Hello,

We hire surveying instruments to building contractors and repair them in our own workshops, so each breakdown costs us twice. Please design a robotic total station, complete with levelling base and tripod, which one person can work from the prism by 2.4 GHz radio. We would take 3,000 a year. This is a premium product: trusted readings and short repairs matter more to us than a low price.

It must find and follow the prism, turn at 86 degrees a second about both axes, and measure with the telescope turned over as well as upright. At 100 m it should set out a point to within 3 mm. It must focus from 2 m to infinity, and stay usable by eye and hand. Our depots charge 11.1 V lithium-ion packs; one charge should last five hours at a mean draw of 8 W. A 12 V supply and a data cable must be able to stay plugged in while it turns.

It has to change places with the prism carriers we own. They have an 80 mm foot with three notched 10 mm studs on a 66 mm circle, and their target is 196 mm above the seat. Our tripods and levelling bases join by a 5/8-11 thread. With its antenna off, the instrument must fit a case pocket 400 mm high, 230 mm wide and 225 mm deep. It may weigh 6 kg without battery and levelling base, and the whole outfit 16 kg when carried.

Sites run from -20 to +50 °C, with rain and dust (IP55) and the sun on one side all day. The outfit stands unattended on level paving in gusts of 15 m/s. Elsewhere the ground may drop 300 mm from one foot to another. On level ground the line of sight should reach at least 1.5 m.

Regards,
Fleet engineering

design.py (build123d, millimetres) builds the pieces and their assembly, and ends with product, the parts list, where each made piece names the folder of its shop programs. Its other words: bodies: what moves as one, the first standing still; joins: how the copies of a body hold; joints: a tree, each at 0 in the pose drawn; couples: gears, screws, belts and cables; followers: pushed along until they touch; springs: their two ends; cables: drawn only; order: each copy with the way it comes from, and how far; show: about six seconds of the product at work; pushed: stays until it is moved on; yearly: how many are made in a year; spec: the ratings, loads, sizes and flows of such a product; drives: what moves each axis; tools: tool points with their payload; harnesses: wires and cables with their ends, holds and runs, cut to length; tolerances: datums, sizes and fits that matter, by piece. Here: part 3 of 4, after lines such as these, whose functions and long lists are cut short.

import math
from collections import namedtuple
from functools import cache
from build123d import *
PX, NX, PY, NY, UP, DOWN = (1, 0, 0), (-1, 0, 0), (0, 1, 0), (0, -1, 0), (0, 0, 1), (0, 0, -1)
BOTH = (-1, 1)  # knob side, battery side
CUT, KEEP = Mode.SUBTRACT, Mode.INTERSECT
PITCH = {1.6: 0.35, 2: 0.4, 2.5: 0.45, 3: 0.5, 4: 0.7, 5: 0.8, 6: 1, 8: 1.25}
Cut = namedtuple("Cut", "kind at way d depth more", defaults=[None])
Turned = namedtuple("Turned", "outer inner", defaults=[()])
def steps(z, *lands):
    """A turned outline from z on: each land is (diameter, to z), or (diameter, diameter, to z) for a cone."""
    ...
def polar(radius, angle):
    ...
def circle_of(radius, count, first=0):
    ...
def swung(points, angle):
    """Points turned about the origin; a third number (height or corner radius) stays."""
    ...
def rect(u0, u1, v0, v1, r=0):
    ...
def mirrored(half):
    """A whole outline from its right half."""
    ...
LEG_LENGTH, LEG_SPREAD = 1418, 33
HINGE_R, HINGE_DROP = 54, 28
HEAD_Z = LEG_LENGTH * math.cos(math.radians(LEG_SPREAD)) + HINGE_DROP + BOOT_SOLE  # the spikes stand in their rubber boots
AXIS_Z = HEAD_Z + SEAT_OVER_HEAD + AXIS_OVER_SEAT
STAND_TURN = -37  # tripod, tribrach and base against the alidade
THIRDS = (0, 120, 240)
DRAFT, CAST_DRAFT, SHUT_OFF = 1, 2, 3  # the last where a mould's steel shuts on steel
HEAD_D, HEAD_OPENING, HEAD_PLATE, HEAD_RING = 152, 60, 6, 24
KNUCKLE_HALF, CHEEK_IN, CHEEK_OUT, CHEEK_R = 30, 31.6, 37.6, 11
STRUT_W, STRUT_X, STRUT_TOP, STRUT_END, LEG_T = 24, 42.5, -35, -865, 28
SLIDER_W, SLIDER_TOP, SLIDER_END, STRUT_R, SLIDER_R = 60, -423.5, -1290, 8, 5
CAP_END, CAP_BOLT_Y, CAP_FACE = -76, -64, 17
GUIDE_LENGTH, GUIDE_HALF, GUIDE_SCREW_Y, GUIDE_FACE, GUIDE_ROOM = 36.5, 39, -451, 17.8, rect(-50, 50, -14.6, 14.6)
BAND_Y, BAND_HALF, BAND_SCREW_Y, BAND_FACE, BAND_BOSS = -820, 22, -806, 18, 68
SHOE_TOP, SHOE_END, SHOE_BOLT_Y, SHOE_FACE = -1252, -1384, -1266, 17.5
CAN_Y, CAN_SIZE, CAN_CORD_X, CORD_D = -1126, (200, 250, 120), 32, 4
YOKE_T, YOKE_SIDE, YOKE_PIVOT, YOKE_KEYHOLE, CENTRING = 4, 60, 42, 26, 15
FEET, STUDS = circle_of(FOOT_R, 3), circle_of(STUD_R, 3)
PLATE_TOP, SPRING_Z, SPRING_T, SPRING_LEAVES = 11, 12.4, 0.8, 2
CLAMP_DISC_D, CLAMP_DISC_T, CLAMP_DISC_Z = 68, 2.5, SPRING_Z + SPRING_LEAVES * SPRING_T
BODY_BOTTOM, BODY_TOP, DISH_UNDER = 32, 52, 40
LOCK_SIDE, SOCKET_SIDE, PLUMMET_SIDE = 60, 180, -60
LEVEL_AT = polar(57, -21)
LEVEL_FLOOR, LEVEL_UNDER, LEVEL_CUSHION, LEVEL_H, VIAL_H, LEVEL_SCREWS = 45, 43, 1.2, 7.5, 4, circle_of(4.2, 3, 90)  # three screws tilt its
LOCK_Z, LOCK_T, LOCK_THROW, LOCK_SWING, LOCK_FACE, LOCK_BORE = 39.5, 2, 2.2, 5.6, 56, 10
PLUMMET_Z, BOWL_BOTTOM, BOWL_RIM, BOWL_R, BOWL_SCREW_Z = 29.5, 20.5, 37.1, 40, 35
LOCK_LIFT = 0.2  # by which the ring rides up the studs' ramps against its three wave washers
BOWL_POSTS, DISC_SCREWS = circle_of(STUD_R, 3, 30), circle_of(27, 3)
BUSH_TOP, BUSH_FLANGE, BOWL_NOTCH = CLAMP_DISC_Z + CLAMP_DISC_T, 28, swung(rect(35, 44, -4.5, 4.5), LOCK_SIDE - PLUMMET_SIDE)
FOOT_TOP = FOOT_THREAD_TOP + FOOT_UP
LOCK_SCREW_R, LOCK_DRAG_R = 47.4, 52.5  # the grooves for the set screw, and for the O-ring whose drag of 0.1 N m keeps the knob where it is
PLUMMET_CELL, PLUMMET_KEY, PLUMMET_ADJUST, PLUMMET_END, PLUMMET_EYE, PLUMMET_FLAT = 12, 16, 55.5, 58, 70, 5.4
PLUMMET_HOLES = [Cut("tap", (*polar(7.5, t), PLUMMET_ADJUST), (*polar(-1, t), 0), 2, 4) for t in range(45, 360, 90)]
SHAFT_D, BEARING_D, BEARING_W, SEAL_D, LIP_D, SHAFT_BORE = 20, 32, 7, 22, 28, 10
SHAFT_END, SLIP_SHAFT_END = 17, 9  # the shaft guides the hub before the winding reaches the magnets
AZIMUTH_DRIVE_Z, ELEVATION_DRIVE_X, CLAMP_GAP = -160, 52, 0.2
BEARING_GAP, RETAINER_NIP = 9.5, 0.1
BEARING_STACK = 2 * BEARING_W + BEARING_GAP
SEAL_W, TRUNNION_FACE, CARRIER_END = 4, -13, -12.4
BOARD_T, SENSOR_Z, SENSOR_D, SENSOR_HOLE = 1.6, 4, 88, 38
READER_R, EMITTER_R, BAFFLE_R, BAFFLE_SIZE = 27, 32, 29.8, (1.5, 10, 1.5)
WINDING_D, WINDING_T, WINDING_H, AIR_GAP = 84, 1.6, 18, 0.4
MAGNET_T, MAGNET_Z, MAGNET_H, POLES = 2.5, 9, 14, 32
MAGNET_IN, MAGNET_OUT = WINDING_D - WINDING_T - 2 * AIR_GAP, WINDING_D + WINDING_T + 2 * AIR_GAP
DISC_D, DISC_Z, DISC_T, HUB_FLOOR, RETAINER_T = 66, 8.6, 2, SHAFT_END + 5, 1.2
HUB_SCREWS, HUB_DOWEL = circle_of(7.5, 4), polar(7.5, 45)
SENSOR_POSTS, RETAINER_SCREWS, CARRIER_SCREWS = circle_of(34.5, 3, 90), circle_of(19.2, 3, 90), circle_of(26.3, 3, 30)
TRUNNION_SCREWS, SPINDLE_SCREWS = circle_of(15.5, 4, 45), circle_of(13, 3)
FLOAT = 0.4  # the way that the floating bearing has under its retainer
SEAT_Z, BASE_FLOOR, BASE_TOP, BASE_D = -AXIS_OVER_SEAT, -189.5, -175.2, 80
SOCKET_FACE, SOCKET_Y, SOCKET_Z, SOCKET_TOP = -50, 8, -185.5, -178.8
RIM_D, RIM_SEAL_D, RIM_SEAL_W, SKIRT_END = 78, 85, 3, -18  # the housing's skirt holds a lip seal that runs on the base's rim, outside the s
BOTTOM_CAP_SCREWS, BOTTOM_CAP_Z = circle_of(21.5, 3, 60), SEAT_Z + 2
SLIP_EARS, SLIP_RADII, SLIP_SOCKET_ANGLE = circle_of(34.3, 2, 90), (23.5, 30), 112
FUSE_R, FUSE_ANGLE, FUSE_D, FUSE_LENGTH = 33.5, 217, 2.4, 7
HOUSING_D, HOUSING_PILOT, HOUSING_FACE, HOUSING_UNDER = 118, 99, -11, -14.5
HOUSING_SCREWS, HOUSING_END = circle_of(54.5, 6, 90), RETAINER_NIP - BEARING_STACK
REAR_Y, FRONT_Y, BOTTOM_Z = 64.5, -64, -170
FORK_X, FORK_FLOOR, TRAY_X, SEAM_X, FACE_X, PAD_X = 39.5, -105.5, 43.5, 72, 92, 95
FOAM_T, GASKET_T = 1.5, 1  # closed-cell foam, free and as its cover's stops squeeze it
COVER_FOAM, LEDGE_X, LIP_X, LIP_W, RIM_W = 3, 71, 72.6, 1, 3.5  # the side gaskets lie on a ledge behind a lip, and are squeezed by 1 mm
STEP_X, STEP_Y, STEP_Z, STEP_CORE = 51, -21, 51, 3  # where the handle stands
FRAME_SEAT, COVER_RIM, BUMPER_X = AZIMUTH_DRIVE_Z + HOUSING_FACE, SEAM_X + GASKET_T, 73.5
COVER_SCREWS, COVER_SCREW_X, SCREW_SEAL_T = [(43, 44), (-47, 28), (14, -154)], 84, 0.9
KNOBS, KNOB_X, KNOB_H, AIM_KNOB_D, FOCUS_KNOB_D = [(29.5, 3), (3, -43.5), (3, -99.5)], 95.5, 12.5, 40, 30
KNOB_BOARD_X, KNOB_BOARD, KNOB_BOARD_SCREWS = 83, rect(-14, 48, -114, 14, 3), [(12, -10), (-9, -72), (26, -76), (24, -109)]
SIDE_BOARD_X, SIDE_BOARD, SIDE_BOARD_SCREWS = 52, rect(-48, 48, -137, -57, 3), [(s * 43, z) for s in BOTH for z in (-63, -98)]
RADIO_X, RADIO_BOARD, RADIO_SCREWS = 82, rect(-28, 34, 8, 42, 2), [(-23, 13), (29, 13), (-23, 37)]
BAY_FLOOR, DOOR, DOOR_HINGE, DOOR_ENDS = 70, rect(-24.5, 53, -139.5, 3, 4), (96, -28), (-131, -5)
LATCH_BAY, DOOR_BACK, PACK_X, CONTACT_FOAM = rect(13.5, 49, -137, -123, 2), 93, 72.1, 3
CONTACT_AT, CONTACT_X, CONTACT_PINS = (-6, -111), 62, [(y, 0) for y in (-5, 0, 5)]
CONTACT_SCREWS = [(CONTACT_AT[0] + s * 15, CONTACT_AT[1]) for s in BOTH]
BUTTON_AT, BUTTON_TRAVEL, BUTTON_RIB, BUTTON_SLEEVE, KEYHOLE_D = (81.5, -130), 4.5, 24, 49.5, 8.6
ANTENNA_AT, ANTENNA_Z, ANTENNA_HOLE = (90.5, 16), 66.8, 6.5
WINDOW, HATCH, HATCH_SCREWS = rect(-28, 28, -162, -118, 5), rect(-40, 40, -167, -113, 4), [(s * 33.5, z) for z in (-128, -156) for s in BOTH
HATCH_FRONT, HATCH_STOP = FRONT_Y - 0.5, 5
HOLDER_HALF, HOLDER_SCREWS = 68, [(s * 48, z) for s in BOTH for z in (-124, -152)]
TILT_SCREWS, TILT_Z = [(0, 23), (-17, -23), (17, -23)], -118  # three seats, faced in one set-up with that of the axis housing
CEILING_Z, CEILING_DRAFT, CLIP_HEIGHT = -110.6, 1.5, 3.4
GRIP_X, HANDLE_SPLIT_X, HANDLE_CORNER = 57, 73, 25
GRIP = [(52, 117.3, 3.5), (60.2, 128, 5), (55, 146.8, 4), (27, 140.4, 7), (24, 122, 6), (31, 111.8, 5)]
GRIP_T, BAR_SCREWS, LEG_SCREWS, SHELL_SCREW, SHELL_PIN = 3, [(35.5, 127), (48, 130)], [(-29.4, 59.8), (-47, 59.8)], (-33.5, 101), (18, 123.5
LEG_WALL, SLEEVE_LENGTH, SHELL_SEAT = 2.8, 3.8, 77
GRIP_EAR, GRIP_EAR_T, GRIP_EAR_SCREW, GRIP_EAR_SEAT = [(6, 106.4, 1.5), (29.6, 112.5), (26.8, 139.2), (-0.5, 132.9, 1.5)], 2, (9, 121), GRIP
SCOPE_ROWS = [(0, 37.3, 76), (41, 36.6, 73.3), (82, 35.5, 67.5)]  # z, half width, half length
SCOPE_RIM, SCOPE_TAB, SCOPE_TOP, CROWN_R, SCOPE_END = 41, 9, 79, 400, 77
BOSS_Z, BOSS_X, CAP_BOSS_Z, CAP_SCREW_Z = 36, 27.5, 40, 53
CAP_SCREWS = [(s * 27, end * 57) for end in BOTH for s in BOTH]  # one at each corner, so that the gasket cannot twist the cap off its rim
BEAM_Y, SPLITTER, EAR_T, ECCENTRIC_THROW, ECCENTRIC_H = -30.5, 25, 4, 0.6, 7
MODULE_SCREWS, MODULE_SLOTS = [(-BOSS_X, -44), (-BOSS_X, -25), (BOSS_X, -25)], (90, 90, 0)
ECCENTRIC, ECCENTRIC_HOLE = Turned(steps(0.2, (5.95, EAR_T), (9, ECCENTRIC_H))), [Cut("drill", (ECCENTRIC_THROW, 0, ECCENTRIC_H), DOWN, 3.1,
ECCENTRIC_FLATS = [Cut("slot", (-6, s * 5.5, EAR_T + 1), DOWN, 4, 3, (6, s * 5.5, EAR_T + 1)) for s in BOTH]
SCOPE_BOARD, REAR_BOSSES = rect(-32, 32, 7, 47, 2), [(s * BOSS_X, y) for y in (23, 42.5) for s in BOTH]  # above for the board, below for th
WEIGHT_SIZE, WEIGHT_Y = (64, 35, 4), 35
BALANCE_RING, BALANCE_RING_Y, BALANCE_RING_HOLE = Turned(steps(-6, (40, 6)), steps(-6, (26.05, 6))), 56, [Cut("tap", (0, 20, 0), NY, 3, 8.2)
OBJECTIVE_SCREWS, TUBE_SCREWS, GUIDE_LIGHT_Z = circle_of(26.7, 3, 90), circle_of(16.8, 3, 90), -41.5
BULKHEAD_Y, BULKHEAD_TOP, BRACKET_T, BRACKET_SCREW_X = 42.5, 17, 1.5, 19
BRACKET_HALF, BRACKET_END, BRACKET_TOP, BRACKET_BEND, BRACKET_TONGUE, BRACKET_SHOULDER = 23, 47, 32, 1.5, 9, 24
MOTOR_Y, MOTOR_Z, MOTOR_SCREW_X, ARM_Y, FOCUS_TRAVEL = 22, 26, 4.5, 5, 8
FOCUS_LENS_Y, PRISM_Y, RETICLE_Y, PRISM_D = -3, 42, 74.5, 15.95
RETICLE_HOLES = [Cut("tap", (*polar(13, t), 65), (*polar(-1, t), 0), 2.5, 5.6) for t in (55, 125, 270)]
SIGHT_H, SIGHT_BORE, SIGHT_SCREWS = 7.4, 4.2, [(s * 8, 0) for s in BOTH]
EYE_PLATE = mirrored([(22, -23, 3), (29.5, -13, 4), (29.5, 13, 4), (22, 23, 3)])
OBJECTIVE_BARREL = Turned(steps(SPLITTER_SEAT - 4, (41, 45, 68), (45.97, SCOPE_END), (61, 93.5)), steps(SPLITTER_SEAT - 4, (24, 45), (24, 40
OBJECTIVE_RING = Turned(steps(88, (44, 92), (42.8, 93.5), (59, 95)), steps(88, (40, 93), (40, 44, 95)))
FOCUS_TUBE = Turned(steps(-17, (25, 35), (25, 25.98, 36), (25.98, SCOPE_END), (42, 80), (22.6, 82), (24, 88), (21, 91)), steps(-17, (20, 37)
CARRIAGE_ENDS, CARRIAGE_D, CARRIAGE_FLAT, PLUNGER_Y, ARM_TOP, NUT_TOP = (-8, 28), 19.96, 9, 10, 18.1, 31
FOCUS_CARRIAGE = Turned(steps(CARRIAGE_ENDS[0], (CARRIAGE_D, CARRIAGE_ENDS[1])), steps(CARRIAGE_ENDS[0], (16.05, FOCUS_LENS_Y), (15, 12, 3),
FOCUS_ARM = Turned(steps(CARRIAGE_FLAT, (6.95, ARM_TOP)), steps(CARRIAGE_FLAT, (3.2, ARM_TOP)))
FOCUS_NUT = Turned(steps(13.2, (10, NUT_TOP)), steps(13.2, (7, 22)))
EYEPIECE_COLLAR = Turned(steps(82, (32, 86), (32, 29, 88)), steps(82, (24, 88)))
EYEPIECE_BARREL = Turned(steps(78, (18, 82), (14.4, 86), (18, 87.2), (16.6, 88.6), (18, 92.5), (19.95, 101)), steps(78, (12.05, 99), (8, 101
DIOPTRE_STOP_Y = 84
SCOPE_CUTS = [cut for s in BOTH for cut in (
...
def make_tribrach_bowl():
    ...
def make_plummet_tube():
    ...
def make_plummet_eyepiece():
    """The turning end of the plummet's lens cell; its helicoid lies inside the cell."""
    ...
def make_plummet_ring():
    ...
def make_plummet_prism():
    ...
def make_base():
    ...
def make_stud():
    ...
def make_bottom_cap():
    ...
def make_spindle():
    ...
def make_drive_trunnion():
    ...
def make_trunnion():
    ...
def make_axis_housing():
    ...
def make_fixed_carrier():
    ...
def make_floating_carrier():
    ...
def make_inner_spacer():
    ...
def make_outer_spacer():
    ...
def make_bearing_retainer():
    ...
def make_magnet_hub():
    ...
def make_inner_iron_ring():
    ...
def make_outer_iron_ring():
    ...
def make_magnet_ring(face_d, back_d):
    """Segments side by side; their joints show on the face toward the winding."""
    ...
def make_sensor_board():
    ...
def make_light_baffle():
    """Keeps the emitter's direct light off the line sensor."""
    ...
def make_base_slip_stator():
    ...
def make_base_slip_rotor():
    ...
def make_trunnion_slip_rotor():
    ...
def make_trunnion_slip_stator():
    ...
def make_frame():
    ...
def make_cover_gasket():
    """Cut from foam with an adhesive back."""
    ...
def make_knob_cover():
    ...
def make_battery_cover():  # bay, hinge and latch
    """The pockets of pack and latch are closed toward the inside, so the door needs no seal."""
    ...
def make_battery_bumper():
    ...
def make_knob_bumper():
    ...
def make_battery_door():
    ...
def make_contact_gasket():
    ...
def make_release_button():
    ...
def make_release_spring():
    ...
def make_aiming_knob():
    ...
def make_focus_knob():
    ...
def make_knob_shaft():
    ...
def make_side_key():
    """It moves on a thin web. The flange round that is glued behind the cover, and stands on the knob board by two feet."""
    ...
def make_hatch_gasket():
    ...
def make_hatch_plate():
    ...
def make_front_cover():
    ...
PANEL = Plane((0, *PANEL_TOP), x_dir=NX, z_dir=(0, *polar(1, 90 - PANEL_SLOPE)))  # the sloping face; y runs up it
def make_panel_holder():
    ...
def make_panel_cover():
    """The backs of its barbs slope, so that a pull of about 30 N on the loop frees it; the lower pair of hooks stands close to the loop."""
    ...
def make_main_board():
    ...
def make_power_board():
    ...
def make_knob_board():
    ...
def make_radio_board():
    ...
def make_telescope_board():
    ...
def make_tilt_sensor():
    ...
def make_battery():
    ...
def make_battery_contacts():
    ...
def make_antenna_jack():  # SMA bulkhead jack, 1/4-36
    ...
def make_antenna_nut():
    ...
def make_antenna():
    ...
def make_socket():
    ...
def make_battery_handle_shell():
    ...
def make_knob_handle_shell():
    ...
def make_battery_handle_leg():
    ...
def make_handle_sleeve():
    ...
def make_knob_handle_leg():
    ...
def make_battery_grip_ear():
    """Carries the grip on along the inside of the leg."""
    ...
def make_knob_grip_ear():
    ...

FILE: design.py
@cache
def handle_bar_profile():
    (y0, z0), (y1, z1) = BAR_SCREWS
    with BuildPart() as part:
        pad("x", -GRIP_X, GRIP_X, inset(GRIP, GRIP_T))
        pad("x", -GRIP_X, GRIP_X, inset(GRIP, GRIP_T + 1.8, 2.5), mode=CUT)
        pad("x", -GRIP_X, GRIP_X, [(y0 - 7, z0 - 2.7), (y1 + 7, z1 + 0.7), (y1 + 7, z1 + 2.7), (y0 - 7, z0 - 0.7)])
        posts("x", -GRIP_X, GRIP_X, BAR_SCREWS, 8)
    return part.part


BAR_HOLES = [Cut("tap", (s * GRIP_X, *p), (-s, 0, 0), 4, 11) for s in BOTH for p in BAR_SCREWS]


def make_handle_bar():
    with BuildPart() as part:
        add(handle_bar_profile())
        machine(BAR_HOLES)
    return part.part


def make_handle_grip():
    with BuildPart() as part:
        pad("x", -GRIP_X, GRIP_X, GRIP)
        pad("x", -GRIP_X, GRIP_X, inset(GRIP, GRIP_T), mode=CUT)
    return part.part


# ---------------------------------------------------------------- telescope
def scope_plan(half_width, half_length):
    return mirrored([(0, -half_length - 1.8, 170), (half_width, -half_length + 3.7, 4), (half_width, half_length - 3.7, 4), (0, half_length + 1.8, 170)])


@cache
def scope_skin(wall):
    """The upper half of the telescope's outside, or what lies a wall inside it."""
    with BuildPart() as part:
        loft([sketch("z", z, inset(scope_plan(w, length), wall)) for z, w, length in SCOPE_ROWS])
        with Locations((0, 0, SCOPE_TOP - CROWN_R)):
            Sphere(CROWN_R - wall, rotation=(0, 90, 0), mode=KEEP)
        fillet(part.faces().sort_by(Axis.Z)[-1].edges(), max(2.5 - wall, 0.8))
    return part.part


def under_seam(lift=0):
    """Seen along the sight line: all below the stepped seam between body and cap."""
    return mirrored([(60, -20), (60, SCOPE_RIM + lift), (27 + lift / 2, SCOPE_RIM + lift, 2), (22 + lift / 2, SCOPE_RIM + SCOPE_TAB + lift, 2)])


@cache
def scope_room():
    with BuildPart() as part:
        pad("z", 0, 60, inset(scope_plan(33, 68.8), 0, 2), -1.1)
    return part.part

@cache
def telescope_body_casting():
    with BuildPart() as half:
        add(scope_skin(0))
        pad("y", -90, 90, under_seam(), mode=KEEP)
        add(scope_room(), mode=CUT)
        pad("z", 0, BULKHEAD_TOP, rect(-35, 35, BULKHEAD_Y - 2.2, BULKHEAD_Y + 2.2), 1.5)
        posts("z", 0, BULKHEAD_TOP, [(s * BRACKET_SCREW_X, BULKHEAD_Y) for s in BOTH], 7, 1.5)
        for s in BOTH:
            pad("z", 0, 17, rect(s * 30.4, s * 35.5, -17, 17, 1.5), 1.5)
    with BuildPart() as part:
        add([half.part, half.part.mirror(Plane.XY)])
        for places, top, r in ((MODULE_SCREWS, BOSS_Z - 1, 5.3), (REAR_BOSSES, BOSS_Z, 3.8), (CAP_SCREWS, CAP_BOSS_Z, 3.8)):
            for s, x, y in ((s, s * x, y) for s in BOTH for x, y in places):
                nose, root = x - math.copysign(r, x), math.copysign(36, x)
                pad("z", 0, s * top, [(root, y - r), (root, y + r), (nose, y + r, r - 0.5), (nose, y - r, r - 0.5)], 1.1)
        for s in BOTH:
            posts("z", s * (BOSS_Z - 1), s * (BOSS_Z + 0.5), [(s * x, y) for x, y in MODULE_SCREWS], 9, 3)
        pad("y", -71, -83, rect(-9.5, 9.5, -49.6, -26, 4), CAST_DRAFT)
        posts("y", -SCOPE_END - 0.5, -84, [(0, 0)], 62, -CAST_DRAFT, CUT)
        posts("y", -71, -SCOPE_END - 0.5, [(0, 0)], 62, 3)
        pad("y", 71, SCOPE_END + 0.5, EYE_PLATE, 3)
        for t in range(0, 360, 120):
            pad("y", SCOPE_END + 1, 73.5, swung(rect(-6.5, 6.5, -19.6, -16, 1.4), t), 3, CUT)
        for s in BOTH:
            pad("y", SCOPE_END + 1, 72.5, rect(s * 22.6, s * 26.6, -11, 11, 1.5), 3, CUT)
        posts("y", -SCOPE_END - 7, -64, [(0, 0)], 45.6, CAST_DRAFT, CUT)
        posts("y", -84, -66, [(0, GUIDE_LIGHT_Z)], 10, CAST_DRAFT, CUT)
        posts("y", SCOPE_END + 1, 38, [(0, 0)], 25.4, 1.5, CUT)
    return part.part


def make_telescope_body():
    with BuildPart() as part:
        add(telescope_body_casting())
        machine(SCOPE_CUTS + SCOPE_HOLES)
    return part.part


def make_telescope_cap():
    with BuildPart() as part:
        add(scope_skin(0))
        add(scope_skin(2.2), mode=CUT)
        pad("y", -90, 90, under_seam(GASKET_T), mode=CUT)
        with BuildPart():
            posts("z", CAP_SCREW_Z - 2, SCOPE_TOP, CAP_SCREWS, 9.2, -0.6)
            posts("z", CAP_SCREW_Z - 2, CAP_BOSS_Z, CAP_SCREWS, 7, DRAFT)
            posts("z", SCOPE_TOP, SCOPE_TOP - 7.5, SIGHT_SCREWS, 5, DRAFT)
            add(scope_skin(1), mode=KEEP)
        pad("z", SCOPE_TOP - 1, SCOPE_TOP + 0.1, rect(-11.5, 11.5, -18, 18, 3), 10)
        posts("z", CAP_SCREW_Z, SCOPE_TOP, CAP_SCREWS, 6, -0.6, CUT)
        posts("z", CAP_BOSS_Z, CAP_SCREW_Z, CAP_SCREWS, 3.7, 0.6, CUT)
        posts("z", SCOPE_TOP - 5.8, SCOPE_TOP + 1, SIGHT_SCREWS, 1.75, mode=CUT)
    return part.part


def make_cap_gasket():
    with BuildPart() as part:
        add(scope_skin(0.2))
        pad("y", -90, 90, under_seam(FOAM_T), mode=KEEP)
        pad("y", -90, 90, under_seam(), mode=CUT)
        add(scope_room(), mode=CUT)
    return part.part


def make_coarse_sight():
    with BuildPart() as part:
        pad("z", 0, SIGHT_H, rect(-5, 5, -17, 17, 1.5), 4)
        fillet(part.edges().group_by(Axis.Z)[-1], 0.7)
        pad("z", 0, 1.6, rect(-11, 11, -4, 4, 2), 3)
        posts("z", 0, 1.6, SIGHT_SCREWS, 2.4, mode=CUT)
        for s in BOTH:
            posts("y", s * 17, 0, [(0, SIGHT_H / 2)], SIGHT_BORE, DRAFT, CUT)
    return part.part


def make_eccentric():
    return turned(ECCENTRIC, ECCENTRIC_FLATS + ECCENTRIC_HOLE)


def make_balance_weight():
    with BuildPart() as part:
        with Locations((0, WEIGHT_Y, WEIGHT_SIZE[2] / 2)):
            Box(*WEIGHT_SIZE)
        machine(WEIGHT_HOLES)
    return part.part


def make_balance_ring():
    return turned(BALANCE_RING, BALANCE_RING_HOLE)


def make_module():
    """The shielded case of the distance meter or the tracker."""
    with BuildPart() as part:
        pad("z", 0, 30, rect(-20, 20, -50, 3, 3))
        posts("z", 0, 3, [(0, BEAM_Y)], 18, mode=CUT)
        for (x, y), turn in zip(MODULE_SCREWS, MODULE_SLOTS):
            pad("z", 0, EAR_T, rect(x / 2, x + math.copysign(5, x), y - 7, y + 7, 2))
            with BuildSketch():
                with Locations((x, y)):
                    SlotOverall(8.4, 6, rotation=turn)
            extrude(amount=EAR_T, mode=CUT)
    return part.part


def make_objective_barrel():
    return turned(OBJECTIVE_BARREL, OBJECTIVE_HOLES + SPLITTER_POCKET)


def make_objective_ring():
    return turned(OBJECTIVE_RING)


def make_focus_tube():
    return turned(FOCUS_TUBE, FOCUS_SLOT + TUBE_HOLES)


def make_focus_carriage():
    return turned(FOCUS_CARRIAGE, CARRIAGE_CUTS)


def make_focus_arm():
    return turned(FOCUS_ARM)


def make_focus_nut():
    return turned(FOCUS_NUT, NUT_HOLES)


def make_spring_plunger():
    """Drawn with its ball pushed in by 0.2 mm."""
    with BuildPart() as part:
        spun(shank(4.03, 9) + [(4.03 / 2, 0), (0, 0)])
        with Locations((0, 0, -8.35)):
            Sphere(1.25)
    return part.part


def make_eyepiece_collar():
    return turned(EYEPIECE_COLLAR)


def make_eyepiece_barrel():
    return turned(EYEPIECE_BARREL)


def make_eyepiece_ring():
    with BuildPart() as part:
        ribs(89.5, 99, 27, 25.4, 0.6, 20)
        spun([(0, 99), (12.1, 99), (11.7, 103.5, 2), (0, 103.5)])
        spun([(0, 89.5), (10.85, 89.5), (10.8, 92.5), (10.1, 92.5), (10, 101), (4, 101), (4, 102), (5.5, 103.5), (0, 103.5)], CUT)
    return part.part


def make_eyepiece_plate():
    with BuildPart() as part:
        pad("z", SCOPE_END, 82, EYE_PLATE, 5)
        chamfer(part.edges().group_by(Axis.Z)[-1], 0.7)
        pad("z", SCOPE_END, 80, inset(EYE_PLATE, 1.7), DRAFT, CUT)
        rod(80, 82, 24.3, mode=CUT)
    return part.part


def make_motor_bracket():
    y, z, t = MOTOR_Y - BRACKET_T, BULKHEAD_TOP, BRACKET_T
    with BuildPart() as part:
        pad("x", -BRACKET_HALF, BRACKET_HALF, [(BRACKET_END, z), (BRACKET_END, z + t), (y + t, z + t, BRACKET_BEND), (y + t, BRACKET_TOP), (y, BRACKET_TOP), (y, z, BRACKET_BEND + t)])
        for s in BOTH:
            pad("y", y, y + t, rect(s * BRACKET_TONGUE, s * 30, BRACKET_SHOULDER, 40, 2), mode=CUT)
        posts("z", z, z + t, [(s * BRACKET_SCREW_X, BULKHEAD_Y) for s in BOTH], 2.9, mode=CUT)
        posts("y", y, y + t, [(0, MOTOR_Z)], 4.2, mode=CUT)
        posts("y", y, y + t, [(s * MOTOR_SCREW_X, MOTOR_Z) for s in BOTH], 1.8, mode=CUT)
    return part.part


def make_focus_motor():
    with BuildPart() as part:
        pad("z", -9, 0, rect(-6, 6, -5, 5, 0.5))
        pad("z", -28, -9, rect(-6, 6, -5, 5, 3.5))
        rod(0, 0.8, 4)
        rod(-5, 0.8, 3.04, mode=CUT)
        posts("z", -3.2, 0, [(s * MOTOR_SCREW_X, 0) for s in BOTH], 1.6, mode=CUT)
    return part.part


def make_lens(d, thickness, crown):
    """A lens or lens group with flat lands at its rim."""
    with BuildPart() as part:
        with BuildSketch(Plane.XZ):
            with BuildLine():
                Polyline((0, thickness + crown), (0, 0), (d / 2, 0), (d / 2, thickness), (d / 2 - 2.1, thickness))
                TangentArc((0, thickness + crown), (d / 2 - 2.1, thickness), tangent=(1, 0))
            make_face()
        revolve(axis=Axis.Z)
    return part.part


def make_beam_splitter():
    with BuildPart() as part:
        Box(SPLITTER, SPLITTER, SPLITTER)
    return part.part


# ---------------------------------------------------------------- standard parts
def make_ring(bore, outside, height):
    with BuildPart() as part:
        spun(rect(bore / 2, outside / 2, 0, height))
    return part.part


def make_bearing_ring(bore, outside):
    return turned(Turned(steps(0, (outside, BEARING_W)), steps(0, (bore, BEARING_W))))


def make_rim_seal():
    """Its lip trails down and inward, toward the weather."""
    lip, back = RIM_D / 2, RIM_SEAL_D / 2
    with BuildPart() as part:
        spun([(lip, 0.4), (back - 1.2, 2), (back - 1.2, 0), (back, 0), (back, RIM_SEAL_W), (lip + 1.4, RIM_SEAL_W), (lip, 1.2)])
    return part.part


def make_o_ring(bore, cord):
    with BuildPart() as part:
        Torus((bore + cord) / 2, cord / 2)
    return part.part


def shank(d, length, tip=0.12):
    return [(0, -length), (d * (0.38 if tip < 0.5 else 0.08), -length), (d / 2, -length + tip * d)]


def hexagon(across):
    return circle_of(across / math.sqrt(3), 6)


def cross_recess(top, d):
    for t in (0, 90):
        pad("z", top, top - 0.4 * d, swung(rect(-0.45 * d, 0.45 * d, -0.1 * d, 0.1 * d), t), mode=CUT)


def make_cap_screw(d, length):
    head, key = {1.6: (3, 1.5), 2: (3.8, 1.5), 2.5: (4.5, 2), 3: (5.5, 2.5), 4: (7, 3), 5: (8.5, 4), 8: (13, 6)}[d]
    with BuildPart() as part:
        spun(shank(d, length) + [(d / 2, 0), (head / 2, 0), (head / 2, 0.9 * d), (head / 2 - 0.08 * d, d), (0, d)])
        pad("z", d, 0.45 * d, hexagon(key), mode=CUT)
    return part.part


def make_countersunk_screw(d, length):
    with BuildPart() as part:
        spun(shank(d, length) + [(d / 2, -0.62 * d), (1.12 * d, 0), (0, 0)])
        pad("z", 0, -0.44 * d, hexagon(d / 1.5), mode=CUT)
    return part.part


def make_pan_screw(d, length, tip=0.12):
    head, high = {2: (4, 1.6), 2.2: (4.2, 1.8), 2.5: (5, 2.1), 2.9: (5.5, 2.4), 3: (5.6, 2.4)}[d]
    with BuildPart() as part:
        spun(shank(d, length, tip) + [(d / 2, 0), (head / 2, 0), (head / 2, high, high / 2), (0, high)])
        cross_recess(high, d)
    return part.part


def make_wood_screw(d, length):
    with BuildPart() as part:
        spun(shank(d, length, 1.2) + [(d / 2, -d / 2), (d, 0), (0, 0)])
        cross_recess(0, d)
    return part.part


def make_set_screw(d, length):
    with BuildPart() as part:
        spun(shank(d, length) + [(d / 2, 0), (0, 0)])
        pad("z", 0, -d / 2, hexagon(d / 2), mode=CUT)
    return part.part


def make_lock_nut(d):
    across, high, top = {5: (8, 4.7, 6.2), 8: (13, 6.8, 9.2)}[d]
    with BuildPart() as part:
        pad("z", 0, high, hexagon(across))
        rod(high, top, 0.94 * across, 20)
        rod(0, top, d, mode=CUT)
    return part.part


def make_wing_screw():
    with BuildPart() as part:
        spun(shank(8, 30) + [(4, 0), (8, 0), (6.5, 12), (0, 12)])
        pad("y", -2.5, 2.5, mirrored([(6, 1), (21, 9, 4), (19, 21, 5), (4, 11)]))
    return part.part


def make_cable_clip(bore):
    with BuildPart() as part:
        pad("z", 0, 1.2, rect(-5, 5, -5, 5, 1))
        pad("x", -2.5, 2.5, mirrored([(3, 1), (3, CLIP_HEIGHT + 3, 2.8)]))
        posts("x", -3, 3, [(0, CLIP_HEIGHT)], bore, mode=CUT)
    return part.part


def make_e_clip():
    with BuildPart() as part:
        spun(rect(1.6, 3.6, 0, 0.6))
        pad("z", 0, 0.6, [(0, 0), (4, -3), (4, 3)], mode=CUT)
    return part.part


# ---------------------------------------------------------------- places
TOP = Pos(0, 0, AXIS_Z)
HEAD = Pos(0, 0, HEAD_Z) * Rot(0, 0, STAND_TURN)
BASE = TOP * Rot(0, 0, STAND_TURN)
OVER, ALONG_X, AGAINST_X = Rot(0, 180, 0), Plane.YZ.location, Plane((0, 0, 0), x_dir=NY, z_dir=NX).location
ALONG_Y, AGAINST_Y = Plane((0, 0, 0), x_dir=NX, z_dir=PY).location, Plane.XZ.location
LEGS = [HEAD * Rot(0, 0, t) * Pos(HINGE_R, 0, -HINGE_DROP) * Rot(0, -LEG_SPREAD, 0) * ALONG_X for t in THIRDS]
YOKE = HEAD * Rot(0, 0, YOKE_SIDE) * Pos(0, 0, -HEAD_RING - YOKE_T)
LOCK = HEAD * Rot(0, 0, LOCK_SIDE) * Pos(0, 0, LOCK_Z) * ALONG_X
BOWL, LEVEL = HEAD * Rot(0, 0, PLUMMET_SIDE), HEAD * Pos(*LEVEL_AT)
LEVEL_TOP = LEVEL * Pos(0, 0, LEVEL_FLOOR + LEVEL_CUSHION + LEVEL_H)
PLUMMET = BOWL * Pos(0, 0, PLUMMET_Z) * ALONG_X
SPINDLE_AT, AZIMUTH = BASE * Pos(0, 0, AZIMUTH_DRIVE_Z), TOP * Pos(0, 0, AZIMUTH_DRIVE_Z) * Rot(0, 0, -90)
KNOB_SIDE, BATTERY_SIDE, FORE, AFT = TOP * AGAINST_X, TOP * ALONG_X, TOP * AGAINST_Y, TOP * ALONG_Y
ELEVATION, FLOATING = KNOB_SIDE * Pos(0, 0, ELEVATION_DRIVE_X), BATTERY_SIDE * Pos(0, 0, ELEVATION_DRIVE_X)
ROTORS, STATORS, TRUNNIONS = [SPINDLE_AT, ELEVATION], [AZIMUTH, ELEVATION], [ELEVATION, FLOATING]
SPINDLE_BEARINGS, BEARINGS = [AZIMUTH * Pos(0, 0, -z) for z in (BEARING_STACK, BEARING_W)], [p * Pos(0, 0, -BEARING_W) for p in TRUNNIONS]
RETAINERS = [AZIMUTH * Pos(0, 0, -BEARING_STACK) * OVER, ELEVATION, FLOATING * Pos(0, 0, FLOAT)]
FUSE = BASE * Rot(0, 0, FUSE_ANGLE) * Pos(FUSE_R, -FUSE_LENGTH / 2, BASE_FLOOR + FUSE_D / 2) * ALONG_Y
HALVES = [TOP, TOP * OVER]
MOUNTS = [p * Pos(0, 0, BOSS_Z) for p in HALVES]
ECCENTRICS = [mount * Pos(*p) * Rot(0, 0, turn) * Pos(-ECCENTRIC_THROW, 0) for mount in MOUNTS for p, turn in zip(MODULE_SCREWS, MODULE_SLOTS)]
MOTOR = FORE * Pos(0, MOTOR_Z, -MOTOR_Y)
BUTTON = TOP * Pos(BUTTON_AT[0], 0, BUTTON_AT[1]) * ALONG_Y
CLIPS = [TOP * Pos(0, 34, CEILING_Z) * Rot(0, -s * CEILING_DRAFT, 0) * Pos(s * 16, 0, 0) * OVER for s in BOTH] + [TOP * Pos(14.5, 31, BULKHEAD_TOP + BRACKET_T) * Rot(0, 0, 90)]


def each(frames, places, z=0, turn=Location()):
    return [frame * Pos(*p, z) * turn for frame in frames for p in places]


def radially(frame, holes, r):
    """Places in radial holes, at r from the frame's z, looking outward."""
    return [frame * Plane(Vector(0, 0, hole.at[2]) - Vector(hole.way) * r, z_dir=-Vector(hole.way)).location for hole in holes]


def sideways(x, places, sides=BOTH, facing=1):
    """Places (y, z) on both standards, looking outward."""
    return [TOP * Pos(s * x, *p) * (ALONG_X if s * facing > 0 else AGAINST_X) for s in sides for p in places]


if __name__ == "__main__":

    def copies(places, shape):
        return [place * shape for place in places]

    assembly = Compound(children=[
        HEAD * make_tripod_head(),  # Tripod head-1
        YOKE * make_centre_yoke(),  # Centre yoke-1
        YOKE * Pos(YOKE_PIVOT, 0, -0.5) * make_ring(4.3, 9, 0.5),  # Yoke washer-1
        YOKE * Pos(YOKE_PIVOT, 0, -0.7) * OVER * make_cap_screw(4, 12),  # Yoke screw-1
        HEAD * make_centre_screw(),  # Centre screw-1
        HEAD * make_centre_knob(),  # Centre knob-1
        *copies(LEGS, make_leg_cap()),  # Leg cap
        *copies(each(LEGS, [(CHEEK_OUT, 0)], 0, ALONG_X), make_cap_screw(8, 90)),  # Hinge bolt
        *copies(each(LEGS, [(-CHEEK_OUT, 0)], 0, AGAINST_X), make_lock_nut(8)),  # Hinge nut
        *copies(each(LEGS, [(-CHEEK_IN, 0), (KNUCKLE_HALF, 0)], 0, ALONG_X), make_ring(8.4, 16, 1.6)),  # Friction washer
        *copies(each(LEGS, [(-STRUT_X, 0)]), make_strut()),  # Strut
        *copies(each(LEGS, [(STRUT_X, 0)]), make_clamp_strut()),  # Clamp strut
        *copies(each(LEGS, [(s * STRUT_X, CAP_BOLT_Y) for s in BOTH], CAP_FACE), make_cap_screw(5, 40)),  # Strut bolt
        *copies(each(LEGS, [(s * STRUT_X, CAP_BOLT_Y) for s in BOTH], -LEG_T / 2, OVER), make_ring(5.3, 10, 1)),  # Strut washer
        *copies(each(LEGS, [(s * STRUT_X, CAP_BOLT_Y) for s in BOTH], -LEG_T / 2 - 1, OVER), make_lock_nut(5)),  # Strut nut
        *copies(LEGS, make_slider()),  # Slider
        *copies(LEGS, make_slider_guide()),  # Slider guide
        *copies(each(LEGS, [(0, GUIDE_SCREW_Y)], GUIDE_FACE), make_wood_screw(4, 20)),  # Guide screw
        *copies(LEGS, make_clamp_band()),  # Clamp band
        *copies(each(LEGS, [(s * STRUT_X, BAND_SCREW_Y) for s in BOTH], BAND_FACE), make_wood_screw(4, 20)),  # Band screw
        *copies(each(LEGS, [(SLIDER_W / 2, BAND_Y)], 0, ALONG_X), make_clamp_pad()),  # Clamp pad
        *copies(each(LEGS, [(SLIDER_W / 2 + 44, BAND_Y)], 0, ALONG_X), make_wing_screw()),  # Wing screw
        *copies(LEGS, make_shoe()),  # Shoe
        *copies(each(LEGS, [(0, SHOE_BOLT_Y)], SHOE_FACE + 0.1), make_cap_screw(5, 45)),  # Shoe bolt
        *copies(each(LEGS, [(0, SHOE_BOLT_Y)], -SHOE_FACE - 0.1, OVER), make_lock_nut(5)),  # Shoe nut
        *copies(each(LEGS, [(0, SHOE_END)], 0, ALONG_Y), make_spike()),  # Spike
        *copies(each(LEGS, [(0, SHOE_END)], 0, ALONG_Y), make_spike_boot()),  # Spike boot
        *copies(each(LEGS, [(0, CAN_Y)], LEG_T / 2), make_can()),  # Can
        *copies(each(LEGS, [(0, CAN_Y)], LEG_T / 2), make_can_cord()),  # Can cord
        HEAD * make_lower_plate(),  # Lower plate-1
        *copies([HEAD * Pos(0, 0, SPRING_Z + k * SPRING_T) for k in range(SPRING_LEAVES)], make_spring_plate()),  # Spring plate
        HEAD * make_centre_bush(),  # Centre bush-1
        HEAD * Pos(0, 0, CLAMP_DISC_Z) * make_clamp_disc(),  # Clamp disc-1
        *copies(each([HEAD], DISC_SCREWS, BUSH_TOP), make_countersunk_screw(3, 10)),  # Disc screw
        *copies(each([HEAD], FEET), make_foot_seat()),  # Foot seat
        *copies(each([HEAD], FEET), make_foot_screw()),  # Foot screw
        *copies(each([HEAD], FEET), make_foot_knob()),  # Foot knob
        *copies(each([HEAD], FEET), make_foot_bush()),  # Foot bush
        *copies(each([HEAD], FEET, FOOT_TOP), make_ring(4.3, 9, 0.8)),  # Stop washer
        *copies(each([HEAD], FEET, FOOT_TOP + 0.8), make_cap_screw(4, 6)),  # Stop screw
        *copies(each([HEAD], FEET, BODY_TOP), make_foot_cap()),  # Foot cap
        HEAD * make_tribrach_body(),  # Tribrach body-1
        LEVEL_TOP * Pos(0, 0, -VIAL_H) * make_lens(12, VIAL_H - 0.6, 0.5),  # Circular level-1
        LEVEL_TOP * OVER * make_level_cup(),  # Level cup-1
        LEVEL * Pos(0, 0, LEVEL_FLOOR + LEVEL_CUSHION / 2) * make_o_ring(11, 1.5),  # Level cushion-1
        *copies(each([LEVEL], LEVEL_SCREWS, LEVEL_UNDER, OVER), make_cap_screw(2, 6)),  # Level screw
        HEAD * Pos(0, 0, BOWL_RIM + LOCK_LIFT) * make_lock_ring(),  # Lock ring-1
        *copies(each([HEAD], BOWL_POSTS, BOWL_RIM + LOCK_LIFT + LOCK_T), make_ring(6.4, 11, DISH_UNDER - BOWL_RIM - LOCK_LIFT - LOCK_T)),  # Lock washer
        LOCK * make_lock_shaft(),  # Lock shaft-1
        LOCK * Pos(0, 0, LOCK_DRAG_R) * make_o_ring(7.5, 1.5),  # Lock O-ring-1
        LOCK * Pos(LOCK_THROW, 0, 40) * make_ring(0, 3, 8),  # Lock pin-1
        LOCK * Pos(0, 0, LOCK_FACE + 0.3) * make_lock_knob(),  # Lock knob-1
        HEAD * Pos(*polar(LOCK_SCREW_R, LOCK_SIDE), BODY_BOTTOM - 1.8) * OVER * make_set_screw(3, 5),  # Lock set screw-1
        BOWL * make_tribrach_bowl(),  # Tribrach bowl-1
        *copies(each([HEAD], BOWL_POSTS, BOWL_SCREW_Z, OVER), make_cap_screw(2.5, 8)),  # Bowl screw
        PLUMMET * make_plummet_tube(),  # Plummet tube-1
        PLUMMET * make_plummet_ring(),  # Plummet ring-1
        PLUMMET * Pos(0, 0, PLUMMET_CELL) * make_ring(0, 7.95, PLUMMET_EYE - 4 - PLUMMET_CELL),  # Plummet optics-1
        PLUMMET * make_plummet_eyepiece(),  # Plummet eyepiece-1
        *copies(radially(PLUMMET, PLUMMET_HOLES, 7.95 / 2 + 3), make_set_screw(2, 3)),  # Plummet screw
        BOWL * Pos(PLUMMET_KEY, 0, PLUMMET_Z - PLUMMET_FLAT - 3) * OVER * make_set_screw(3, 3),  # Plummet set screw-1
        BOWL * Pos(0, 0, PLUMMET_Z) * make_plummet_prism(),  # Plummet prism-1
        BASE * make_base(),  # Base-1
        *copies(each([BASE], STUDS, SEAT_Z), make_stud()),  # Stud
        BASE * Pos(0, 0, BOTTOM_CAP_Z - 1.5) * make_bottom_cap(),  # Bottom cap-1
        *copies(each([BASE], BOTTOM_CAP_SCREWS, BOTTOM_CAP_Z - 1.5, OVER), make_pan_screw(2, 5)),  # Bottom cap screw
        *copies(each([BASE], [(SOCKET_FACE, s * SOCKET_Y) for s in BOTH], SOCKET_Z, AGAINST_X), make_socket()),  # Socket
        SPINDLE_AT * make_spindle(),  # Spindle-1
        *copies(each([BASE], SPINDLE_SCREWS, BOTTOM_CAP_Z, OVER), make_countersunk_screw(3, 8)),  # Spindle screw
        BASE * Pos(0, 0, BASE_FLOOR) * make_base_slip_stator(),  # Base slip ring stator-1
        AZIMUTH * make_base_slip_rotor(),  # Base slip ring rotor-1
        *copies(each([BASE], SLIP_EARS, BASE_FLOOR + 2), make_cap_screw(2, 5)),  # Base slip ring screw
        FUSE * make_ring(0, FUSE_D, FUSE_LENGTH),  # Inlet fuse-1
        AZIMUTH * make_axis_housing(),  # Axis housing-1
        *copies(each([AZIMUTH], HOUSING_SCREWS, HOUSING_UNDER, OVER), make_countersunk_screw(3, 10)),  # Housing screw
        *copies(SPINDLE_BEARINGS, make_bearing_ring(SHAFT_D, 23.8)),  # Spindle bearing inner ring
        *copies(SPINDLE_BEARINGS, make_bearing_ring(24.3, BEARING_D)),  # Spindle bearing outer ring
        *copies(BEARINGS, make_bearing_ring(SHAFT_D, 23.8)),  # Bearing inner ring
        *copies(BEARINGS, make_bearing_ring(24.3, BEARING_D)),  # Bearing outer ring
        SPINDLE_AT * Pos(0, 0, -BEARING_W - BEARING_GAP) * make_inner_spacer(),  # Inner spacer-1
        AZIMUTH * Pos(0, 0, -BEARING_W - BEARING_GAP) * make_outer_spacer(),  # Outer spacer-1
        AZIMUTH * Pos(0, 0, SKIRT_END) * make_rim_seal(),  # Rim seal-1
        *copies(each(TRUNNIONS, [(0, 0)], CARRIER_END), make_ring(SEAL_D, LIP_D, SEAL_W)),  # Ring seal
        *copies(RETAINERS, make_bearing_retainer()),  # Bearing retainer
        *copies(each(RETAINERS, RETAINER_SCREWS, RETAINER_T), make_cap_screw(2, 5)),  # Retainer screw
        *copies(each(STATORS, [(0, 0)], SENSOR_Z), make_sensor_board()),  # Sensor board
        *copies(each(STATORS, circle_of(BAFFLE_R, 2), SENSOR_Z + BOARD_T), make_light_baffle()),  # Light baffle
        *copies(each(STATORS, [(0, 0)], SENSOR_Z + BOARD_T), make_ring(WINDING_D - WINDING_T, WINDING_D + WINDING_T, WINDING_H)),  # Winding
        *copies(each(STATORS, SENSOR_POSTS, SENSOR_Z + BOARD_T), make_cap_screw(2.5, 6)),  # Sensor board screw
        *copies(ROTORS, make_magnet_hub()),  # Magnet hub
        *copies(ROTORS, make_inner_iron_ring()),  # Inner iron ring
        *copies(ROTORS, make_outer_iron_ring()),  # Outer iron ring
        *copies(ROTORS, make_magnet_ring(MAGNET_IN, MAGNET_IN - 2 * MAGNET_T)),  # Inner magnet ring
        *copies(ROTORS, make_magnet_ring(MAGNET_OUT, MAGNET_OUT + 2 * MAGNET_T)),  # Outer magnet ring
        *copies(each(ROTORS, [(0, 0)], DISC_Z), make_ring(32, DISC_D, DISC_T)),  # Code disc
        *copies(each(ROTORS, [HUB_DOWEL], SHAFT_END - 3.5), make_ring(0, 2, 6)),  # Hub dowel
        *copies(each(ROTORS, HUB_SCREWS, HUB_FLOOR), make_cap_screw(2.5, 10)),  # Hub screw
        TOP * make_frame(),  # Frame-1
        TOP * Pos(0, 0, TILT_Z) * make_tilt_sensor(),  # Tilt sensor-1
        *copies(each([TOP], TILT_SCREWS, TILT_Z - 3, OVER), make_cap_screw(2.5, 8)),  # Tilt sensor screw
        *copies(CLIPS[:2], make_cable_clip(3.8)),  # Cable clip
        CLIPS[2] * make_cable_clip(2.1),  # Lead clip-1
        ELEVATION * make_drive_trunnion(),  # Drive trunnion-1
        FLOATING * make_trunnion(),  # Trunnion-1
        *copies(each(TRUNNIONS, TRUNNION_SCREWS, TRUNNION_FACE), make_countersunk_screw(3, 8)),  # Trunnion screw
        ELEVATION * make_fixed_carrier(),  # Fixed carrier-1
        FLOATING * make_floating_carrier(),  # Floating carrier-1
        *copies(each(TRUNNIONS, CARRIER_SCREWS, -3), make_cap_screw(3, 8)),  # Carrier screw
        FLOATING * Pos(0, 0, -BEARING_W - 1) * make_ring(27.5, 31.6, 1),  # Wave washer-1
        FLOATING * make_trunnion_slip_rotor(),  # Trunnion slip ring rotor-1
        FLOATING * make_trunnion_slip_stator(),  # Trunnion slip ring stator-1
        *copies(each([FLOATING], HUB_SCREWS, SLIP_SHAFT_END + 2.5), make_cap_screw(2.5, 6)),  # Slip rotor screw
        FLOATING * Pos(*SENSOR_POSTS[0], SENSOR_Z + BOARD_T) * make_cap_screw(2.5, 6),  # Slip stator screw-1
        KNOB_SIDE * Pos(0, 0, SIDE_BOARD_X) * make_main_board(),  # Main board-1
        BATTERY_SIDE * Pos(0, 0, SIDE_BOARD_X) * make_power_board(),  # Power board-1
        *copies(sideways(SIDE_BOARD_X + BOARD_T, SIDE_BOARD_SCREWS), make_cap_screw(2.5, 6)),  # Board screw
        *copies([BATTERY_SIDE * Pos(0, 0, s * (LEDGE_X + COVER_RIM) / 2 - COVER_FOAM / 2) for s in BOTH], make_cover_gasket()),  # Cover gasket
        TOP * make_knob_cover(),  # Knob cover-1
        TOP * make_battery_cover(),  # Battery cover-1
        TOP * make_knob_bumper(),  # Knob bumper-1
        TOP * make_battery_bumper(),  # Battery bumper-1
        *copies(sideways(COVER_SCREW_X, COVER_SCREWS), make_cap_screw(3, 20)),  # Cover screw
        *copies(sideways(SEAM_X + SCREW_SEAL_T / 2, COVER_SCREWS), make_o_ring(3, 1.2)),  # Screw seal

        *copies(sideways(0, KNOBS, [-1]), make_knob_shaft()),  # Knob shaft
        *copies(sideways(87, KNOBS, [-1]), make_ring(0, 6, 2.5)),  # Knob magnet
        *copies(sideways(94.75, KNOBS, [-1]), make_o_ring(4.5, 1)),  # Knob seal
        *copies(sideways(KNOB_X, KNOBS[:1], [-1]), make_focus_knob()),  # Focus knob
        *copies(sideways(KNOB_X, KNOBS[1:], [-1]), make_aiming_knob()),  # Aiming knob
        TOP * make_side_key(),  # Side key-1
        KNOB_SIDE * Pos(0, 0, KNOB_BOARD_X) * make_knob_board(),  # Knob board-1
        *copies(sideways(KNOB_BOARD_X, KNOB_BOARD_SCREWS, [-1], -1), make_pan_screw(2.2, 6.5, 0.8)),  # Knob board screw
        TOP * make_battery(),  # Battery-1
        TOP * Pos(0, *CONTACT_AT) * make_battery_contacts(),  # Battery contacts-1
        *copies(each([BATTERY_SIDE * Pos(*CONTACT_AT)], CONTACT_PINS, CONTACT_X + 1), make_ring(0, 2.5, PACK_X - CONTACT_X - 1)),  # Spring contact
        *copies(sideways(CONTACT_X - 1.5, CONTACT_SCREWS, [1], -1), make_pan_screw(2.2, 6.5, 0.8)),  # Contact screw
        TOP * make_battery_door(),  # Battery door-1
        BATTERY_SIDE * Pos(*CONTACT_AT, BAY_FLOOR) * make_contact_gasket(),  # Contact gasket-1
        *copies([TOP * Pos(*DOOR_HINGE, z - 5 - 0.6 * s) for z, s in zip(DOOR_ENDS, BOTH)], make_ring(0, 2, 10)),  # Door pin
        BUTTON * make_release_button(),  # Release button-1
        BUTTON * Pos(0, 0, BUTTON_RIB) * make_release_spring(),  # Release spring-1
        BUTTON * Pos(0, 0, 21.35) * make_e_clip(),  # Button clip-1
        KNOB_SIDE * Pos(0, 0, -RADIO_X) * make_radio_board(),  # Radio board-1
        *copies(sideways(RADIO_X - BOARD_T, RADIO_SCREWS, [1], -1), make_pan_screw(2.2, 6.5, 0.8)),  # Radio screw
        TOP * Pos(*ANTENNA_AT, ANTENNA_Z) * make_antenna_jack(),  # Antenna jack-1
        TOP * Pos(*ANTENNA_AT, ANTENNA_Z - 5.2) * make_antenna_nut(),  # Antenna nut-1
        TOP * Pos(*ANTENNA_AT, ANTENNA_Z) * make_antenna(),  # Antenna-1
        *copies([side * Pos(0, 0, face + (GASKET_T - FOAM_T) / 2) for side, face in ((FORE, -HATCH_FRONT), (AFT, REAR_Y))], make_hatch_gasket()),  # Hatch gasket
        TOP * make_front_cover(),  # Front cover-1
        *copies(each([FORE], HATCH_SCREWS, -HATCH_FRONT + GASKET_T + 2.6), make_cap_screw(2.5, 8)),  # Front cover screw
        AFT * Pos(0, 0, REAR_Y + GASKET_T) * make_hatch_plate(),  # Hatch plate-1
        *copies(each([AFT], HATCH_SCREWS, REAR_Y + GASKET_T + 1.5), make_cap_screw(2.5, 6)),  # Hatch screw
        TOP * make_panel_holder(),  # Panel holder-1
        *copies(each([AFT], HOLDER_SCREWS, REAR_Y + 3), make_cap_screw(2.5, 6)),  # Holder screw
        TOP * PANEL.location * make_panel_cover(),  # Panel cover-1
        TOP * make_knob_handle_leg(),  # Knob handle leg-1
        TOP * make_battery_handle_leg(),  # Battery handle leg-1
        TOP * make_knob_handle_shell(),  # Knob handle shell-1
        TOP * make_battery_handle_shell(),  # Battery handle shell-1
        TOP * make_handle_bar(),  # Handle bar-1
        TOP * make_handle_grip(),  # Handle grip-1
        TOP * make_knob_grip_ear(),  # Knob grip ear-1
        TOP * make_battery_grip_ear(),  # Battery grip ear-1
        *copies(sideways(GRIP_EAR_SEAT, [GRIP_EAR_SCREW], facing=-1), make_pan_screw(2.2, 6.5, 0.8)),  # Ear screw
        *copies(sideways(GRIP_X + LEG_WALL, BAR_SCREWS), make_cap_screw(4, 12)),  # Bar screw
        *copies(sideways(STEP_X, LEG_SCREWS), make_handle_sleeve()),  # Handle sleeve
        *copies(sideways(STEP_X + SLEEVE_LENGTH, LEG_SCREWS), make_cap_screw(4, 10)),  # Handle screw
        *copies(sideways(79.5, [SHELL_SCREW]), make_pan_screw(2.9, 9.5, 0.8)),  # Shell screw
        TOP * make_telescope_body(),  # Telescope body-1
        *copies(HALVES, make_telescope_cap()),  # Telescope cap
        *copies(HALVES, make_cap_gasket()),  # Cap gasket
        *copies(each(HALVES, CAP_SCREWS, CAP_SCREW_Z), make_ring(3.1, 5.6, 0.5)),  # Cap washer
        *copies(each(HALVES, CAP_SCREWS, CAP_SCREW_Z + 0.5), make_cap_screw(3, 20)),  # Cap screw
        TOP * Pos(0, 0, SCOPE_TOP + 0.1) * make_coarse_sight(),  # Coarse sight-1
        *copies([TOP * Pos(0, 0, SCOPE_TOP + 0.1 + SIGHT_H / 2) * way * Pos(0, 0, 11.5) for way in (ALONG_Y, AGAINST_Y)], make_ring(0, 4, 3)),  # Sight lens
        *copies(each([TOP], SIGHT_SCREWS, SCOPE_TOP + 1.7), make_pan_screw(2.2, 6.5, 0.8)),  # Sight screw
        FORE * make_objective_barrel(),  # Objective barrel-1
        *copies(each([FORE], OBJECTIVE_SCREWS, 84), make_cap_screw(2.5, 12)),  # Barrel screw
        FORE * Pos(0, 0, 78) * make_lens(42, 10, 2.5),  # Objective lens-1
        FORE * make_objective_ring(),  # Objective ring-1
        FORE * Pos(0, GUIDE_LIGHT_Z, 81) * make_lens(11.9, 1.5, 0.5),  # Guide light lens-1
        TOP * Pos(0, BEAM_Y, 0) * make_beam_splitter(),  # Beam splitter-1
        AFT * make_focus_tube(),  # Focus tube-1
        *copies(each([AFT], TUBE_SCREWS, 80), make_countersunk_screw(3, 10)),  # Tube screw
        AFT * Pos(0, 0, BALANCE_RING_Y) * make_balance_ring(),  # Balance ring-1
        TOP * Pos(0, BALANCE_RING_Y, 16) * make_set_screw(3, 3),  # Balance set screw-1
        TOP * Pos(0, DIOPTRE_STOP_Y, 11.4) * make_set_screw(2, 4),  # Dioptre stop screw-1
        AFT * make_focus_carriage(),  # Focus carriage-1
        TOP * Pos(0, PLUNGER_Y, -CARRIAGE_D / 2 - 9.6) * OVER * make_spring_plunger(),  # Spring plunger-1
        AFT * Pos(0, 0, FOCUS_LENS_Y) * OVER * make_lens(16, 4, -0.6),  # Focus lens-1
        TOP * Pos(0, ARM_Y, 0) * make_focus_arm(),  # Focus arm-1
        TOP * Pos(0, ARM_Y, ARM_TOP) * make_cap_screw(3, 12),  # Arm screw-1
        TOP * Pos(0, ARM_Y, 0) * make_focus_nut(),  # Focus nut-1
        TOP * Pos(0, ARM_Y, NUT_TOP) * make_ring(0, 4, 1),  # Home magnet-1
        TOP * make_motor_bracket(),  # Motor bracket-1
        *copies(each([TOP], [(s * BRACKET_SCREW_X, BULKHEAD_Y) for s in BOTH], BULKHEAD_TOP + BRACKET_T), make_cap_screw(2.5, 6)),  # Bracket screw
        MOTOR * make_focus_motor(),  # Focus motor-1
        MOTOR * Pos(0, 0, -5) * make_ring(0, 3, 37),  # Focus lead screw-1
        *copies(each([MOTOR], [(s * MOTOR_SCREW_X, 0) for s in BOTH], BRACKET_T), make_cap_screw(1.6, 4)),  # Motor screw
        AFT * Pos(0, 0, PRISM_Y) * make_ring(0, PRISM_D, RETICLE_Y - PRISM_Y),  # Erecting prism-1
        AFT * Pos(0, 0, RETICLE_Y) * make_ring(0, 15, 2),  # Reticle-1
        *copies(radially(AFT, RETICLE_HOLES, PRISM_D / 2 + 4), make_set_screw(2.5, 4)),  # Reticle screw
        AFT * make_eyepiece_plate(),  # Eyepiece plate-1
        AFT * make_eyepiece_collar(),  # Eyepiece collar-1
        AFT * make_eyepiece_barrel(),  # Eyepiece barrel-1
        AFT * Pos(0, 0, 81.5) * make_lens(12, 17.5, 0.8),  # Eyepiece lens-1
        AFT * Pos(0, 0, 87.9) * make_o_ring(16.5, 1),  # Eyepiece seal-1
        AFT * make_eyepiece_ring(),  # Eyepiece ring-1
        MOUNTS[0] * make_module(),  # Distance meter-1
        MOUNTS[1] * make_module(),  # Tracker-1
        *copies(ECCENTRICS, make_eccentric()),  # Eccentric
        *copies(each(MOUNTS, MODULE_SCREWS, ECCENTRIC_H), make_cap_screw(3, 12)),  # Module screw
        MOUNTS[0] * make_telescope_board(),  # Telescope board-1
        *copies(each(MOUNTS[:1], REAR_BOSSES, BOARD_T), make_cap_screw(3, 8)),  # Telescope board screw
        MOUNTS[1] * make_balance_weight(),  # Balance weight-1
        *copies(each(MOUNTS[1:], REAR_BOSSES, WEIGHT_SIZE[2]), make_cap_screw(3, 10)),  # Weight screw
    ])


# ---------------------------------------------------------------- pieces
CAST, BAR, SHEET, BRASS, STAINLESS = "aluminium A380", "aluminium 6061-T6", "aluminium 5052-H32", "brass C360", "stainless steel 303"
YELLOW, SILVER, BLACK, ANODISED = "#f0c010 plastic", "#9a9ca2 paint", "#242426 plastic", "#1c1c1e anodised"
MADE = {
    (CAST, "black paint"): ["Tripod head", "Leg cap", "Clamp band", "Shoe", "Base", "Axis housing", "Tribrach bowl"],
    (CAST, "#2e2e33 paint"): ["Lower plate", "Tribrach body"],
    (CAST, SILVER): ["Frame", "Telescope body"],
    ("ash", "#e8960f paint"): ["Strut", "Clamp strut", "Slider"],
    ("PA6-GF30", BLACK): ["Slider guide"],
    ("PA6-GF30", "#9a9ca2 plastic"): ["Knob handle leg", "Battery handle leg"],
    ("ASA", BLACK): ["Centre knob", "Foot knob", "Lock knob", "Plummet ring", "Coarse sight", "Knob grip ear", "Battery grip ear"],
    ("TPE", BLACK): ["Foot cap"],
    ("ASA", "#38383a plastic"): ["Focus knob", "Aiming knob", "Eyepiece ring"],
    ("ASA", YELLOW): ["Knob cover", "Battery cover", "Battery door", "Front cover", "Panel holder", "Knob handle shell", "Battery handle shell", "Telescope cap"],
    ("ASA", "#80857f plastic"): ["Panel cover", "Eyepiece plate"],
    ("rubber EPDM", "#6b6e68 rubber"): ["Knob bumper", "Battery bumper"],
    ("rubber EPDM", "black rubber"): ["Side key", "Handle grip", "Spike boot"],
    ("foam", "black rubber"): ["Cover gasket", "Hatch gasket", "Contact gasket", "Light baffle"],
    (BAR, "aluminium"): ["Magnet hub", "Fixed carrier", "Floating carrier", "Objective barrel", "Objective ring"],
    (BAR, ANODISED): ["Plummet tube", "Level cup", "Release button", "Focus tube", "Eyepiece collar"],
    ("aluminium 6063-T6", "aluminium"): ["Handle bar"],
    (SHEET, ANODISED): ["Bottom cap", "Hatch plate", "Motor bracket"],
    (BRASS, "brass"): ["Centre screw", "Clamp pad", "Centre bush", "Foot bush", "Knob shaft", "Focus carriage", "Focus nut", "Eccentric", "Eyepiece barrel", "Balance weight", "Balance ring"],
    ("phosphor bronze", "bronze"): ["Foot seat"],
    (STAINLESS, "stainless steel"): ["Foot screw", "Lock shaft", "Stud", "Inner spacer", "Outer spacer", "Focus arm", "Handle sleeve"],
    ("stainless steel 304", "stainless steel"): ["Centre yoke", "Bearing retainer"],
    ("spring steel", "zinc steel"): ["Lock ring"],
    ("spring steel", "black paint"): ["Spring plate"],
    ("mild steel S235", "black paint"): ["Clamp disc"],
    ("steel C45", "zinc steel"): ["Spike"],
    ("alloy steel 42CrMo4", "nickel"): ["Spindle", "Drive trunnion", "Trunnion"],
    ("structural steel S355", "blackened steel"): ["Inner iron ring", "Outer iron ring"],
    ("stainless steel 304", "steel"): ["Release spring"],
    ("FR4", "green"): ["Sensor board", "Main board", "Power board", "Knob board", "Radio board", "Telescope board"],
}
# Screws and studs in metal are set with thread locker, which also seals those that pass a wall. The knob magnets are magnetised across their diameter.
# The O-rings of knobs and eyepiece, the dioptre thread, the focus carriage and the balls of the foot screws run in instrument grease.
STANDARD = {
    "ISO4762 M8x90": ["Hinge bolt"], "ISO7040 M8": ["Hinge nut"], "NYLON M8": ["Friction washer"], "ISO4762 M5x40": ["Strut bolt"], "ISO4762 M5x45": ["Shoe bolt"],
    "ISO7040 M5": ["Strut nut", "Shoe nut"], "WOOD 4x20": ["Guide screw", "Band screw"], "ISO10642 M3x10": ["Disc screw", "Housing screw", "Tube screw"],
    "ISO10642 M3x8": ["Spindle screw", "Trunnion screw"], "ISO2338 2x6": ["Hub dowel"], "ISO4026 M3x5": ["Lock set screw"], "ORING 7.5x1.5": ["Lock O-ring"],
    "ORING 11x1.5": ["Level cushion"], "ISO4762 M2x6": ["Level screw"], "ISO4026 M2x3": ["Plummet screw"], "ISO4026 M2.5x4": ["Reticle screw"], "MAGNET 4x1": ["Home magnet"],
    "ISO4762 M1.6x4": ["Motor screw"], "ISO7045 M2x5": ["Bottom cap screw"], "ISO4762 M2x5": ["Base slip ring screw", "Retainer screw"],
    "ISO4762 M2.5x6": ["Sensor board screw", "Slip rotor screw", "Slip stator screw", "Board screw", "Bracket screw", "Hatch screw", "Holder screw"],
    "ISO4762 M2.5x8": ["Bowl screw", "Tilt sensor screw", "Front cover screw"], "ISO4762 M2.5x10": ["Hub screw"], "ISO4762 M2.5x12": ["Barrel screw"],
    "ISO4762 M3x8": ["Carrier screw", "Telescope board screw"], "ISO4762 M3x10": ["Weight screw"], "ISO4762 M3x12": ["Module screw", "Arm screw"], "ISO4762 M3x20": ["Cover screw", "Cap screw"],
    "ISO4762 M4x10": ["Handle screw"], "ISO4762 M4x12": ["Bar screw", "Yoke screw"], "DIN137 M4": ["Yoke washer"],
    "TAPPING 2.2x6.5": ["Knob board screw", "Contact screw", "Radio screw", "Sight screw", "Ear screw"], "TAPPING 2.9x9.5": ["Shell screw"],
    "BEARING 6804": ["Bearing inner ring", "Bearing outer ring"], "MAGNET 6x2.5": ["Knob magnet"], "ORING 4.5x1": ["Knob seal"], "DIN6799 3.2": ["Button clip"],
    "ISO4026 M3x3": ["Balance set screw", "Plummet set screw"], "ISO4026 M2x4": ["Dioptre stop screw"], "ORING 16.5x1": ["Eyepiece seal"], "ORING 3x1.2": ["Screw seal"],
    "ISO7089 M4": ["Stop washer"], "ISO4762 M4x6": ["Stop screw"], "ISO7089 M5": ["Strut washer"],
}


def thread(male, d, pitch, start, end, at=(0, 0)):
    return {"male": male, "d": d, "pitch": pitch, "from": [*at, start], "to": [*at, end]}


def tapped(cuts):
    return [{"male": False, "d": c.d, "pitch": c.more or PITCH[c.d], "from": c.at, "to": Vector(c.at) + Vector(c.way) * c.depth} for c in cuts if c.kind == "tap"]
